**Kick-off memo: folding wooden beach chair**

Beach cafés, campsites and garden owners ask us for a low, reclined wooden chair that can stay outdoors all season and be put away by one person. We want a folding chair without arms, built in batches, 200 a year.

**Use**
- For one adult of up to 110 kg, on sand, grass or decking.
- It must also survive 1,600 N on the seat once without lasting damage, and 330 N at any one place on the back.
- Comfortable bare: nobody should have to bring in cushions or covers at night.
- Front edge of the seat 280 to 380 mm above the ground in use. Angle between seat and back 100 to 120 degrees.
- No more than 700 mm wide in use, so that rows can stand close.

**Storing and carrying**
- Folds without tools, with 50 N or less by hand.
- No more than 250 mm thick when folded.
- No heavier than 11 kg.

**Environment**
- Rain, strong sun, salt air and sand. Wood will swell and shrink; the chair must still fold.
- Nothing may rust or stain clothes, and no sharp metal may be exposed.
- Owners must be able to service it with ordinary hand tools and renew its finish without dismantling it.

**Cost**
- Works cost of 120 euros or less, including finish and hardware. At this volume there is no budget for moulds or dies.

**Who makes it**
We are a small joinery with the usual saws, planers, drilling machines, lathe, spindle moulder, CNC router, presses, sanding and a finishing room. Local firms supply canvas work, upholstery, laser cutting, turned and bent metal, welding and powder coating. Timber and hardware merchants deliver weekly.

Please come back with a layout, the main sizes, a making plan and an honest check against this list.

The designer's answer:

## What the sitter and the weather ask

A 110 kg user is about 1,100 N; the single overload is 1,600 N. I take three cases: weight in the middle of the seat, weight far forward so that the front feet carry nearly all of it, and a reclined sitter who puts half on the rear feet. The 330 N on the back may fall on a single stick.

Bare comfort means a hollow seat and back. Swelling wood means loose joints.

## A hollow seat from straight wood

| Layout | What it takes | Result |
|---|---|---|
| Two slatted frames, bolted as an X | For a hollow about 49 mm deep, curved rails 38 mm deep come from boards about 87 mm deep; 20 slats need 40 screws | Too much wood and labour for 120 euros |
| Fabric sling on a frame | Light and hollow | The cloth is a cover to take in or replace |
| Straight sticks strung on curved rods | Only the rods are bent | Chosen |

All sticks lie in planes through one axis, 454 mm above the seat hinge rod and 6° apart. There are ten in the back and ten in the seat. Eleven links join the two hinge rods, each link half a step from its neighbouring sticks.

The sticks converge at the top and at the seat's front. The pitch there is 268 × 0.105 = 28 mm for sticks 25 mm thick. Their inner edges come within 0.7 mm at the top and 0.3 mm at the front, so the packed row holds the legs sideways. On the hinge rods the pitch grows to 47.5 and 51.7 mm, which leaves room for a link between every two sticks.

The outermost back sticks run on as front legs, and the second seat sticks as rear legs. The fan gives them a wide stance: 605 mm over the rear feet.

## Staying open without a latch

A strap or notched stay is one more moving part, and one the user can forget. Instead, the sticks stop each other. The second back stick on each side, the prop, ends on the rear leg's upper edge. The seat slats' heels land on the front faces of the back sticks. With 108.5° between the panels, both ends are cut 18.5° off square and lie flat. Weight presses the stops tighter; lifting the seat's front frees them.

The prop must not slide off the leg, whose flat is 21 mm wide. Parallel 18 mm links would leave 51.7 − 25 − 18 = 8.7 mm free per pitch, or 61 mm over the seven pitches between the props. The links therefore widen to 24.2 mm on the back hinge rod, which leaves at most 17 mm. They stay 18 mm on the seat hinge rod, where 24.2 mm would not fit.

## The legs set the strip

With 1,600 N on the front feet, each leg sees about 510 N across its depth and 330 N sideways, 330 mm below the hinge hole. In a 25 × 38 mm strip with a 9 mm hole that gives 28 + 36 = 64 MPa, against roughly 100 MPa for sound acacia. A 20 mm strip would reach 92 MPa. A 45 mm deep strip would take the chair to about 11.5 kg. So 25 × 38 mm it is for now, and every stick uses it. But the 100 MPa is for dry wood: soaked, it holds about a third less, which leaves next to nothing for the notch at the hole. The legs' section must be worked out again for wet wood.

The front legs must still grow until their feet stand under the seat's front edge, so that it can't tip a sitter, and hold it above 280 mm; the length has to be worked out with leg stress, recline and the hinge rods, which longer legs load harder. The model that follows lacks longer legs, prop guides and rods of marine-grade steel, and can't be released without them.

Acacia stands weather well. Teak does too, but costs several times as much, and the cost target rules it out.

## Rods that spring back

The front rod carries about half the seat load between the rear legs, 192 mm apart. Six slats load it evenly, so M = WL/7. A 6 mm rod has a section modulus of 21.2 mm³:

- 1,100 N: 550 × 192 / 7 / 21.2 = 710 MPa
- 1,600 N: 1,035 MPa

Soft 304 yields at about 230 MPa. It would need 10 mm rod, 0.7 kg more steel and much larger holes. Hard-drawn 301 holds about 1,200 MPa, so 6 mm is enough for both. With the weight right over the front feet the rod takes about three quarters of it: 1,060 MPa at 1,100 N, but 1,540 MPa at 1,600 N, which would leave a bend. So the front rod is 8 mm with M6 ends: all 1,600 N then gives 1,600 × 192 / 7 / 50.3 = 870 MPa. Its holes are 2 mm larger than a 6 mm rod would need, which keeps the play for folding. The hinge rods share their load through the links; I estimate up to 1,140 MPa at 1,600 N, still to be tested. The longer front legs may use up the 5% left, and these rods must then be thicker too.

## Holes loose enough to fold

A curved rod is no true hinge axis: each stick turns about its own piece of it, and the play takes up the difference. Holes are 9 mm in general, 8 mm in the links to limit settling and 10 mm at the top rod. On the thicker front rod they are 11 mm in the rear legs and 13.5 mm in the seat slats, where the rod rides to and fro. The price is a chair that settles when it is set down.

## Making 200 a year

| Piece (per chair) | Material | Process | What it asks of the shape |
|---|---|---|---|
| Front legs (2), rear legs (2) | Acacia | Sawn, drilled, oiled | One section, square ends, grain along the stick |
| Props (2), back slats (6), seat slats (8) | Acacia | The same, one end mitred | One flat cut, 18.5° on all |
| Links (11) | Acacia | Sawn, drilled, tapered on the router, oiled | Straight flanks; thick end within 0.2 mm |
| Rods (4) | Stainless spring steel 301 | Front rod's ends turned down to 6 mm; all threaded, rolled to an arc | One radius per rod, straight ends |
| Washers, hex nuts, dome nuts (8 each) | Stainless 316 | Bought | M6 |

Each rod end takes an 18 mm washer for wood, a hex nut and a dome nut. The dome nut locks against the hex nut, so the wood is not squeezed, and it covers the cut end. The rod enters it by 5 mm of its 7.2 mm bore, so the nuts can follow the wood by 2 mm before it bottoms. Each washer starts 1.5 mm from the wood, for swelling and folding.

## Stringing order

1. Oil all sticks, holes and end grain included.
2. Lay the back sticks in a comb fixture and turn in the top rod along its arc.
3. Add the links and the back hinge rod.
4. Lay the seat sticks between the links; add the seat hinge rod, then the front rod.
5. Fit washers and nuts as each rod goes in, set the side play and lock with the dome nuts.

## Check against the memo

| Target | Verdict |
|---|---|
| 110 kg user | Missed on the very front edge, where it tips, and in the props' hold on the rear legs, both as below. Otherwise to be tested; 8 mm front rod 300 MPa of 1,200, or 450 with the weight over the front feet; how far the narrow feet sink in sand is also to be tested |
| 1,600 N on the seat | To be tested in the middle of the seat and over the front feet; the front rod sees at most 870 MPa of 1,200, the hinge rods an estimated 1,140. Not shown for wet front legs. Missed in the props' hold on the rear legs, as below, and further forward: on the very edge, 60 mm ahead of the front feet, about 600 N lifts the rear feet |
| 330 N on the back | Missed in the props' hold on the rear legs, as below. To be tested for the rods and the other stops; the slat alone sees 330 × 750 / 4 / 6,017 mm³ = 10 MPa |
| Seat front 280–380 mm | Missed in use: about 283 mm once set down, 255–262 mm under a sitter |
| Angle 100–120° | To be tested; 108.5° as drawn, about 115° settled |
| Width 700 mm | To be tested; 605 mm, about 660 mm as the rear feet spread |
| 50 N to fold | To be tested; estimate 20 N, 35 N swollen |
| 250 mm folded | To be tested; about 245 mm in the folded pose as drawn, limited by the hollow |
| 11 kg | Not shown for the finished chair: 13.3 l × 0.70 kg/l + 0.50 kg steel ≈ 9.8 kg as drawn, but longer and perhaps thicker legs, prop guides and any thicker rods come on top, and wood of 0.79 kg/l would alone use up the limit. The sum must be redone with them and the timber's real density |
| Comfortable bare | To be tested; the hollow across the links deepens to about 78 mm under a sitter |
| Weather and service | Missed on rust: salt air browns 301 and 304. The washers and nuts are therefore 316, but the rods need a dearer marine grade as strong as 301, which has still to be found. To be tested for swelling, sand in the holes, rust and oil marks on clothes. Dome nuts cover all eight rod ends, and the M6 nuts take ordinary spanners. Oil can be renewed in place, but must run in by itself between the packed ends |
| 120 euros | Not costed; served by one strip section, acacia, bought hardware and no moulds. Wood, hours, hardware and the dearer rods must be priced before release |

Trade-offs I accept, except the lost seat height and the prop's drift:

- The slack that lets the chair fold also lets it sink. The seat height this costs is not accepted: the longer front legs must win it back.
- The stops settle onto one edge and will bed in by about 1 mm.
- A prop may drift 14 mm on its 21 mm flat, or 18 mm if the pieces run thin, so link thickness must be checked. The 3 mm left can't be trusted under a sitter: each rear leg needs a guide that stops the prop sooner, and folding past it must be tried.
- With 410 N on the back on top of the 1,600 N, the rods just begin to yield.
- Nothing holds the chair folded, so it is carried with a hand round both panels.

design.py (build123d, millimetres) builds the pieces and their assembly, and ends with product, the parts list, where each made piece names the folder of its shop programs. Its other words: bodies: what moves as one, the first standing still; joins: how the copies of a body hold; joints: a tree, each at 0 in the pose drawn; lifted: off the floor for this move; order: each copy with the way it comes from, and how far; show: about six seconds of the product at work; slack: loose by nature, but captive; carries: the load of its use; yearly: how many are made in a year; spec: the ratings, loads, sizes and flows of such a product.

FILE: design.py
"""Folding stick chair: 31 sticks strung on four curved rods."""
from math import atan2, cos, degrees, radians, sin, tan

from build123d import *


# Sticks
DEPTH = 38
THICK = 25
LINK_THICK = 18             # on the seat hinge rod
LINK_REAR = 24.2            # on the back hinge rod and behind it, where the fan is wider
EASE = 2                    # radius of the long edges
END = 20                    # hole to a square end
BACK_SPAN = 750             # hole to hole
SEAT_SPAN = 230
LINK_SPAN = 105
FRONT_LEG_TAIL = 330        # hinge hole to foot
REAR_LEG_TAIL = 430
BACK_SLAT_TAIL = 100        # hinge hole to lower end
HOLE = 9                    # a slack fit, in which a stick can sit askew on its curved rod
LINK_HOLE = 8               # closer, so that the chair settles less
TOP_HOLE = 10               # for the top rod, which curves more tightly
FRONT_HOLE = 11             # a rear leg's, for the thicker front rod
SLAT_HOLE = 13.5            # a seat slat's front hole, in which the rod rides to and fro in folding

# The fan: every stick lies in a plane through one axis, which runs above the seat.
# The sticks' ends lie packed along the top and the seat's front, and so hold the legs sideways.
# The tapered links fill the row on the back hinge rod, and so keep each prop on its rear leg.
RADIUS = 454                # axis to the seat hinge rod
STEP = 6                    # degrees from stick to stick, and from link to link
BACK_ANGLE = 17.5           # each to the axis
SEAT_ANGLE = 54
LINK_ANGLE = 22
BACK_FAN = [n - 4.5 for n in range(10)]     # places in steps, near side first
LINK_FAN = [n - 5 for n in range(11)]

# Rods and nuts
ROD = 6                     # hard-drawn wire, so that it springs back after a sitter
FRONT_ROD = 8               # between its M6 ends, for a sitter right over the front feet
THREAD, PITCH = 16, 1       # M6 at each end
ROD_CHAMFER = 0.6
WASHER_BORE, WASHER_D, WASHER_H = 6.4, 18, 1.6          # ISO 7093 M6, the large washer for wood
NUT_FLATS, NUT_H = 10, 5.2                              # ISO 4032 M6, locked by the dome nut
CAP_HEX, CAP_D, CAP_H, CAP_BORE = 4.8, 9.5, 12, 7.2     # DIN 1587 M6
IN_CAP = 5                  # rod inside the dome nut
PLAY = 1.5                  # washer to wood, set by the nut: room for folding and swelling

SLANT = 90 - BACK_ANGLE - SEAT_ANGLE        # a slanted end lies flat on the other panel
PROP_TAIL = (LINK_SPAN * sin(radians(SEAT_ANGLE - LINK_ANGLE)) - DEPTH / 2) / cos(radians(SLANT))
SEAT_SLAT_TAIL = (LINK_SPAN * sin(radians(BACK_ANGLE + LINK_ANGLE)) - DEPTH / 2) / cos(radians(SLANT))
LINK_NOSE = LINK_THICK - (LINK_REAR - LINK_THICK) * END / LINK_SPAN
LINK_FLANK = [(LINK_SPAN + END, LINK_REAR / 2), (LINK_SPAN, LINK_REAR / 2), (-END, LINK_NOSE / 2)]
BACK_RADIUS = RADIUS + LINK_SPAN * sin(radians(LINK_ANGLE))
ROD_END = WASHER_H + NUT_H + IN_CAP
RODS = {    # radius, half the arc, straight length from the middle of the outermost stick to the washer
    "Top rod": (BACK_RADIUS - BACK_SPAN * sin(radians(BACK_ANGLE)), BACK_FAN[-1] * STEP, THICK / 2 + PLAY),
    "Back hinge rod": (BACK_RADIUS, LINK_FAN[-1] * STEP, LINK_REAR / 2 + PLAY),
    "Seat hinge rod": (RADIUS, LINK_FAN[-1] * STEP, LINK_THICK / 2 + PLAY),
    "Front rod": (RADIUS - SEAT_SPAN * sin(radians(SEAT_ANGLE)), BACK_FAN[-1] * STEP, THICK / 2 + PLAY),
}
ON_FLOOR = (Align.CENTER, Align.CENTER, Align.MIN)


def stick(span, tail, hinge_hole=HOLE, far_hole=HOLE, slant=0):
    """Along x: the hinge hole at the origin, the other hole at +span, the tail's end at -tail."""
    with BuildPart() as part:
        with BuildSketch(Plane.YZ.offset(span + END)):
            RectangleRounded(THICK, DEPTH, EASE)
        extrude(amount=-(END + span + tail + DEPTH * tan(radians(slant))))
        if slant:
            split(bisect_by=Plane((-tail, 0, 0), z_dir=(cos(radians(slant)), 0, sin(radians(slant)))))
        with Locations(Plane.XZ):
            Hole(hinge_hole / 2)
            with Locations((span, 0)):
                Hole(far_hole / 2)
    return part.part


def make_front_leg():
    return stick(BACK_SPAN, FRONT_LEG_TAIL, far_hole=TOP_HOLE)


def make_back_prop():
    return stick(BACK_SPAN, PROP_TAIL, far_hole=TOP_HOLE, slant=SLANT)     # its end stands on the rear leg


def make_back_slat():
    return stick(BACK_SPAN, BACK_SLAT_TAIL, far_hole=TOP_HOLE, slant=SLANT)    # a seat slat's heel bears on its tail


def make_rear_leg():
    return stick(SEAT_SPAN, REAR_LEG_TAIL, far_hole=FRONT_HOLE)


def make_seat_slat():
    return stick(SEAT_SPAN, SEAT_SLAT_TAIL, far_hole=SLAT_HOLE, slant=SLANT)


def make_link():
    with BuildPart() as part:
        with BuildSketch():
            Polygon(*LINK_FLANK, *[(x, -y) for x, y in reversed(LINK_FLANK)], align=None)
        extrude(amount=DEPTH / 2, both=True)
        fillet(part.edges().filter_by(Plane.XY).filter_by(Axis.Y, reverse=True), EASE)
        with Locations(Plane.XZ), Locations((0, 0), (LINK_SPAN, 0)):
            Hole(LINK_HOLE / 2)
    return part.part


def rod_end(name, side):
    """The washer's seat on a rod, z pointing outward."""
    radius, angle, straight = RODS[name]
    return Pos(0, 0, radius) * Rot(side * angle, 0, 0) * Pos(0, side * straight, -radius) * Rot(-side * 90, 0, 0)


def rod_point(name, side, out):
    return (rod_end(name, side) * Pos(0, 0, out)).position


def rod(name, thick=ROD, end=ROD_END):
    """An arc with two straight ends; its middle lies at the origin and curves up."""
    straight = RODS[name][2]
    with BuildPart() as part:
        with BuildLine():
            arc = ThreePointArc(rod_point(name, -1, -straight), (0, 0, 0), rod_point(name, 1, -straight))
            Line(arc @ 0, rod_point(name, -1, end))
            Line(arc @ 1, rod_point(name, 1, end))
        with BuildSketch(Plane(rod_end(name, -1)).offset(end)):
            Circle(thick / 2)
        sweep()
        chamfer(part.faces().filter_by(GeomType.PLANE).edges(), ROD_CHAMFER)
    return part.part


def make_top_rod():
    return rod("Top rod")


def make_back_hinge_rod():
    return rod("Back hinge rod")


def make_seat_hinge_rod():
    return rod("Seat hinge rod")


def make_front_rod():
    return rod("Front rod") + rod("Front rod", FRONT_ROD, ROD_END - THREAD)     # thick up to the threads


def make_washer():
    with BuildPart() as part:
        Cylinder(WASHER_D / 2, WASHER_H, align=ON_FLOOR)
        Hole(WASHER_BORE / 2)
    return part.part


def make_nut():
    with BuildPart() as part:
        with BuildSketch():
            RegularPolygon(NUT_FLATS / 2, 6, major_radius=False)
        extrude(amount=NUT_H)
        Hole(ROD / 2)
    return part.part


def make_dome_nut():
    with BuildPart() as part:
        Cylinder(CAP_D / 2, CAP_H, align=ON_FLOOR)
        fillet(part.edges().sort_by(Axis.Z)[-1], CAP_D / 2 - 0.25)
        with BuildSketch():
            RegularPolygon(NUT_FLATS / 2, 6, major_radius=False)
        extrude(amount=CAP_HEX)
        Cylinder(ROD / 2, CAP_BORE, align=ON_FLOOR, mode=Mode.SUBTRACT)
    return part.part


def fan(steps):
    """From the middle of the seat hinge rod, round the fan's axis."""
    return Pos(0, 0, RADIUS) * Rot(steps * STEP, 0, 0) * Pos(0, 0, -RADIUS)


# The three kinds of stick in the middle plane
LINK = Rot(0, LINK_ANGLE, 0)
BACK = LINK * Pos(LINK_SPAN, 0, 0) * Rot(0, -LINK_ANGLE - BACK_ANGLE, 0)
SEAT = Rot(0, SEAT_ANGLE, 0) * Rot(0, 0, 180)

# The chair leans until the lowest corners of its feet are on the floor
CORNER = EASE * (1 - cos(radians(45)))
FRONT_FOOT = (fan(BACK_FAN[-1]) * BACK * Pos(-FRONT_LEG_TAIL, CORNER - THICK / 2, CORNER - DEPTH / 2)).position
REAR_FOOT = (fan(BACK_FAN[-2]) * SEAT * Pos(-REAR_LEG_TAIL, THICK / 2 - CORNER, CORNER - DEPTH / 2)).position
LEAN = Rot(0, degrees(atan2(REAR_FOOT.Z - FRONT_FOOT.Z, REAR_FOOT.X - FRONT_FOOT.X)), 0)
CHAIR = Pos(0, 0, -(LEAN * Pos(FRONT_FOOT)).position.Z) * LEAN

BACKS = [CHAIR * fan(n) * BACK for n in BACK_FAN]
SEATS = [CHAIR * fan(n) * SEAT for n in BACK_FAN]
LINKS = [CHAIR * fan(n) * LINK for n in LINK_FAN]
ROD_AT = {name: CHAIR * Pos(hole.position) for name, hole in zip(RODS, (BACK * Pos(BACK_SPAN, 0, 0), BACK, SEAT, SEAT * Pos(SEAT_SPAN, 0, 0)))}
ENDS = [ROD_AT[name] * rod_end(name, side) for name in RODS for side in (-1, 1)]

if __name__ == "__main__":
    front_leg, back_prop, back_slat = make_front_leg(), make_back_prop(), make_back_slat()
    rear_leg, seat_slat, link = make_rear_leg(), make_seat_slat(), make_link()
    washer, nut, dome_nut = make_washer(), make_nut(), make_dome_nut()
    assembly = Compound(children=[
        *[place * front_leg for place in (BACKS[0], BACKS[-1])],  # Front leg
        *[place * back_prop for place in (BACKS[1], BACKS[-2])],  # Back prop
        *[place * back_slat for place in BACKS[2:-2]],  # Back slat
        *[place * link for place in LINKS],  # Link
        *[place * rear_leg for place in (SEATS[1], SEATS[-2])],  # Rear leg
        *[place * seat_slat for place in (SEATS[0], *SEATS[2:-2], SEATS[-1])],  # Seat slat
        ROD_AT["Top rod"] * make_top_rod(),  # Top rod-1
        ROD_AT["Back hinge rod"] * make_back_hinge_rod(),  # Back hinge rod-1
        ROD_AT["Seat hinge rod"] * make_seat_hinge_rod(),  # Seat hinge rod-1
        ROD_AT["Front rod"] * make_front_rod(),  # Front rod-1
        *[place * washer for place in ENDS],  # Washer
        *[place * Pos(0, 0, WASHER_H) * nut for place in ENDS],  # Nut
        *[place * Pos(0, 0, WASHER_H + NUT_H) * dome_nut for place in ENDS],  # Dome nut
    ])


def copies(name, first, last):
    return [f"{name}-{n}" for n in range(first, last + 1)]


def threads(name):
    return [{"male": True, "d": ROD, "pitch": PITCH, "from": list(rod_point(name, side, ROD_END)), "to": list(rod_point(name, side, ROD_END - THREAD))} for side in (-1, 1)]


def string_on(name):
    """A curved rod is turned in about the fan's axis."""
    turn = {"at": list((CHAIR * Pos(0, 0, RADIUS)).position), "axis": list(CHAIR.x_axis.direction), "angle": 2 * (RODS[name][1] + STEP)}
    return {"put": [f"{name}-1"], "turn": turn, "from": [0, 1, 0], "travel": 20}


def nuts_on(*ends):
    return [{"put": [f"{name}-{n}"], "from": list(ENDS[n - 1].z_axis.direction), "travel": 20} for n in ends for name in HARDWARE]


WOOD = {"material": "acacia", "finish": "acacia"}
STEEL = {"material": "stainless steel 316", "finish": "stainless steel"}
WIRE = {"material": "stainless spring steel 301", "finish": "stainless steel"}
HARDWARE = ["Washer", "Nut", "Dome nut"]
BACK_STICKS = ["Front leg-1", "Back prop-1", *copies("Back slat", 1, 6), "Back prop-2", "Front leg-2"]
SEAT_STICKS = ["Seat slat-1", "Rear leg-1", *copies("Seat slat", 2, 7), "Rear leg-2", "Seat slat-8"]
FORWARD = list(-CHAIR.x_axis.direction)

# Folding: back and seat each turn on their hinge rod. Their second stick leads the rod at their far end.
PANELS = [(BACK_STICKS, "Back hinge rod", "Top rod"), (SEAT_STICKS, "Seat hinge rod", "Front rod")]
OUTER_LINKS = {f"Link-{n + 1}": LINK_FAN[n] for n in (0, 1, 2, 8, 9, 10)}
# The back swings to free the heels, and the sticks find their way in the play of their holes. In degrees, for back and seat:
# the swing, the roll of the far rod, the sticks' twist at the fan's edge; then the twist of the links there.
FOLDING = [
    ((0, 0, 0), (0, 0, 0), 0),
    ((-6, 7, -0.5), (5, -1, 1.5), 3),
    ((-8.5, 7, -0.5), (13.5, -2.5, 2), 4),
    ((-11, 7.5, -1), (25, -4, 2), 4.5),
    ((-10.5, 8, -1), (34, -2.5, 2), 4.5),
    ((-9, 4, -1), (46, -0.5, 1), 4),
    ((-5.5, 1.5, 1), (61.5, 1, -0.5), 1.5),
    ((-2, 0, 0), (78, -5, 0.5), 0.5),
    ((-8, 5, -1.5), (84, -7, 1.5), 2.5),
]


def on_rod(name, steps):
    """A place on a rod, y along it."""
    return CHAIR * fan(steps) * CHAIR.inverse() * ROD_AT[name]


def between(near, far):
    """A stick that lies from one rod to the next."""
    way = far.position - near.position
    return Location(Plane(near.position, x_dir=way, z_dir=way.cross(near.y_axis.direction)))


def shift(near, far, carried, twist):
    """How a stick moves when its far rod is carried along."""
    return between(near, carried * far) * Rot(twist, 0, 0) * between(near, far).inverse()


def moves(back, seat, link_twist):
    """How far each body has moved at a stage of folding."""
    moved = {"links": Location()}
    for (sticks, near, far), (swing, roll, twist) in zip(PANELS, (back, seat)):
        a, b = (on_rod(name, BACK_FAN[1]).position for name in (near, far))
        moved[far] = Pos(a) * Rot(0, swing, 0) * Pos(b - a) * Rot(0, roll - swing, 0) * Pos(-b)
        for name, n in zip(sticks, BACK_FAN):
            moved[name] = shift(on_rod(near, n), on_rod(far, n), moved[far], twist * n / LINK_FAN[-1])
    for name, n in OUTER_LINKS.items():
        moved[name] = shift(on_rod("Back hinge rod", n), on_rod("Seat hinge rod", n), Location(), link_twist * n / LINK_FAN[-1])
    return moved


EYES = [    # what moves, what it hangs on, and where
    *[(name, "links", on_rod("Back hinge rod", n)) for name, n in OUTER_LINKS.items()],
    *[(name, "links", on_rod(near, n)) for sticks, near, far in PANELS for name, n in zip(sticks, BACK_FAN)],
    *[(far, sticks[1], on_rod(far, BACK_FAN[1])) for sticks, near, far in PANELS],
]


def pose(stage):
    """Tilt, lean and turn of every joint at a stage of folding."""
    moved, angles = moves(*stage), {}
    for name, on, place in EYES:
        axis = place.y_axis.direction
        frame = Location(Plane(place.position, x_dir=axis.cross(Vector(1, 0, 0)), z_dir=axis))
        turn = (moved[on] * frame).inverse() * moved[name] * frame
        angles.update({f"{name}.{word}": round(angle, 2) for word, angle in zip(("tilt", "lean", "turn"), turn.orientation)})
    return angles


product = {
    "name": "Folding stick chair",
    "yearly": 200,
    "pieces": {
        **{name: {"folder": name.lower().replace(" ", "_"), **WOOD} for name in ("Front leg", "Back prop", "Back slat", "Rear leg", "Seat slat", "Link")},
        **{name: {"folder": name.lower().replace(" ", "_"), "threads": threads(name), **WIRE} for name in RODS},
        "Washer": {"bought": "large washer ISO 7093 M6, 6.4 x 18 x 1.6", **STEEL},
        "Nut": {"bought": "ISO4032 M6", **STEEL},
        "Dome nut": {"bought": "DIN1587 M6", **STEEL},
    },
    "bodies": {
        "links": ["Link-6"],
        "Top rod": ["Top rod-1", *[copy for name in HARDWARE for copy in copies(name, 1, 2)]],
        "Front rod": ["Front rod-1", *[copy for name in HARDWARE for copy in copies(name, 7, 8)]],
        **{copy: [copy] for copy in [*OUTER_LINKS, *BACK_STICKS, *SEAT_STICKS]},
    },
    # These links are strung on both rods, like rings on a wire
    "joins": [[link, f"{name}-1", "linked"] for link in copies("Link", 4, 8) for name in ("Back hinge rod", "Seat hinge rod")],
    # Each stick is strung slack on two rods, so the sticks move only together
    "joints": [{"name": name, "type": "ball", "on": on, "moves": name, "at": list(place.position), "axis": list(place.y_axis.direction),
                "slack": True, "lifted": True} for name, on, place in EYES],
    # The loose sticks lie in a comb fixture until their rods are in, and the nuts are screwed on
    "order": [
        {"put": BACK_STICKS},
        string_on("Top rod"), *nuts_on(1, 2),
        {"put": copies("Link", 1, 11), "from": FORWARD, "travel": 450},
        string_on("Back hinge rod"), *nuts_on(3, 4),
        *[{"put": SEAT_STICKS[n::2], "from": FORWARD, "travel": 600} for n in (0, 1)],
        string_on("Seat hinge rod"), *nuts_on(5, 6),
        string_on("Front rod"), *nuts_on(7, 8),
    ],
    "show": [{"move": pose(stage), "seconds": 0.4, "steady": True} for stage in FOLDING[1:] + FOLDING[-2::-1]],
    # The sitter's whole weight on the middle of the seat; in use the back takes part of it
    "carries": [{"on": copies("Seat slat", 2, 7), "newtons": 1100}],
    "spec": {"size": [925, 605, 750], "grams": 9800,
             "loads": [{"on": "Back slat-3", "newtons": 330, "way": list(-BACKS[4].z_axis.direction)}]},
}
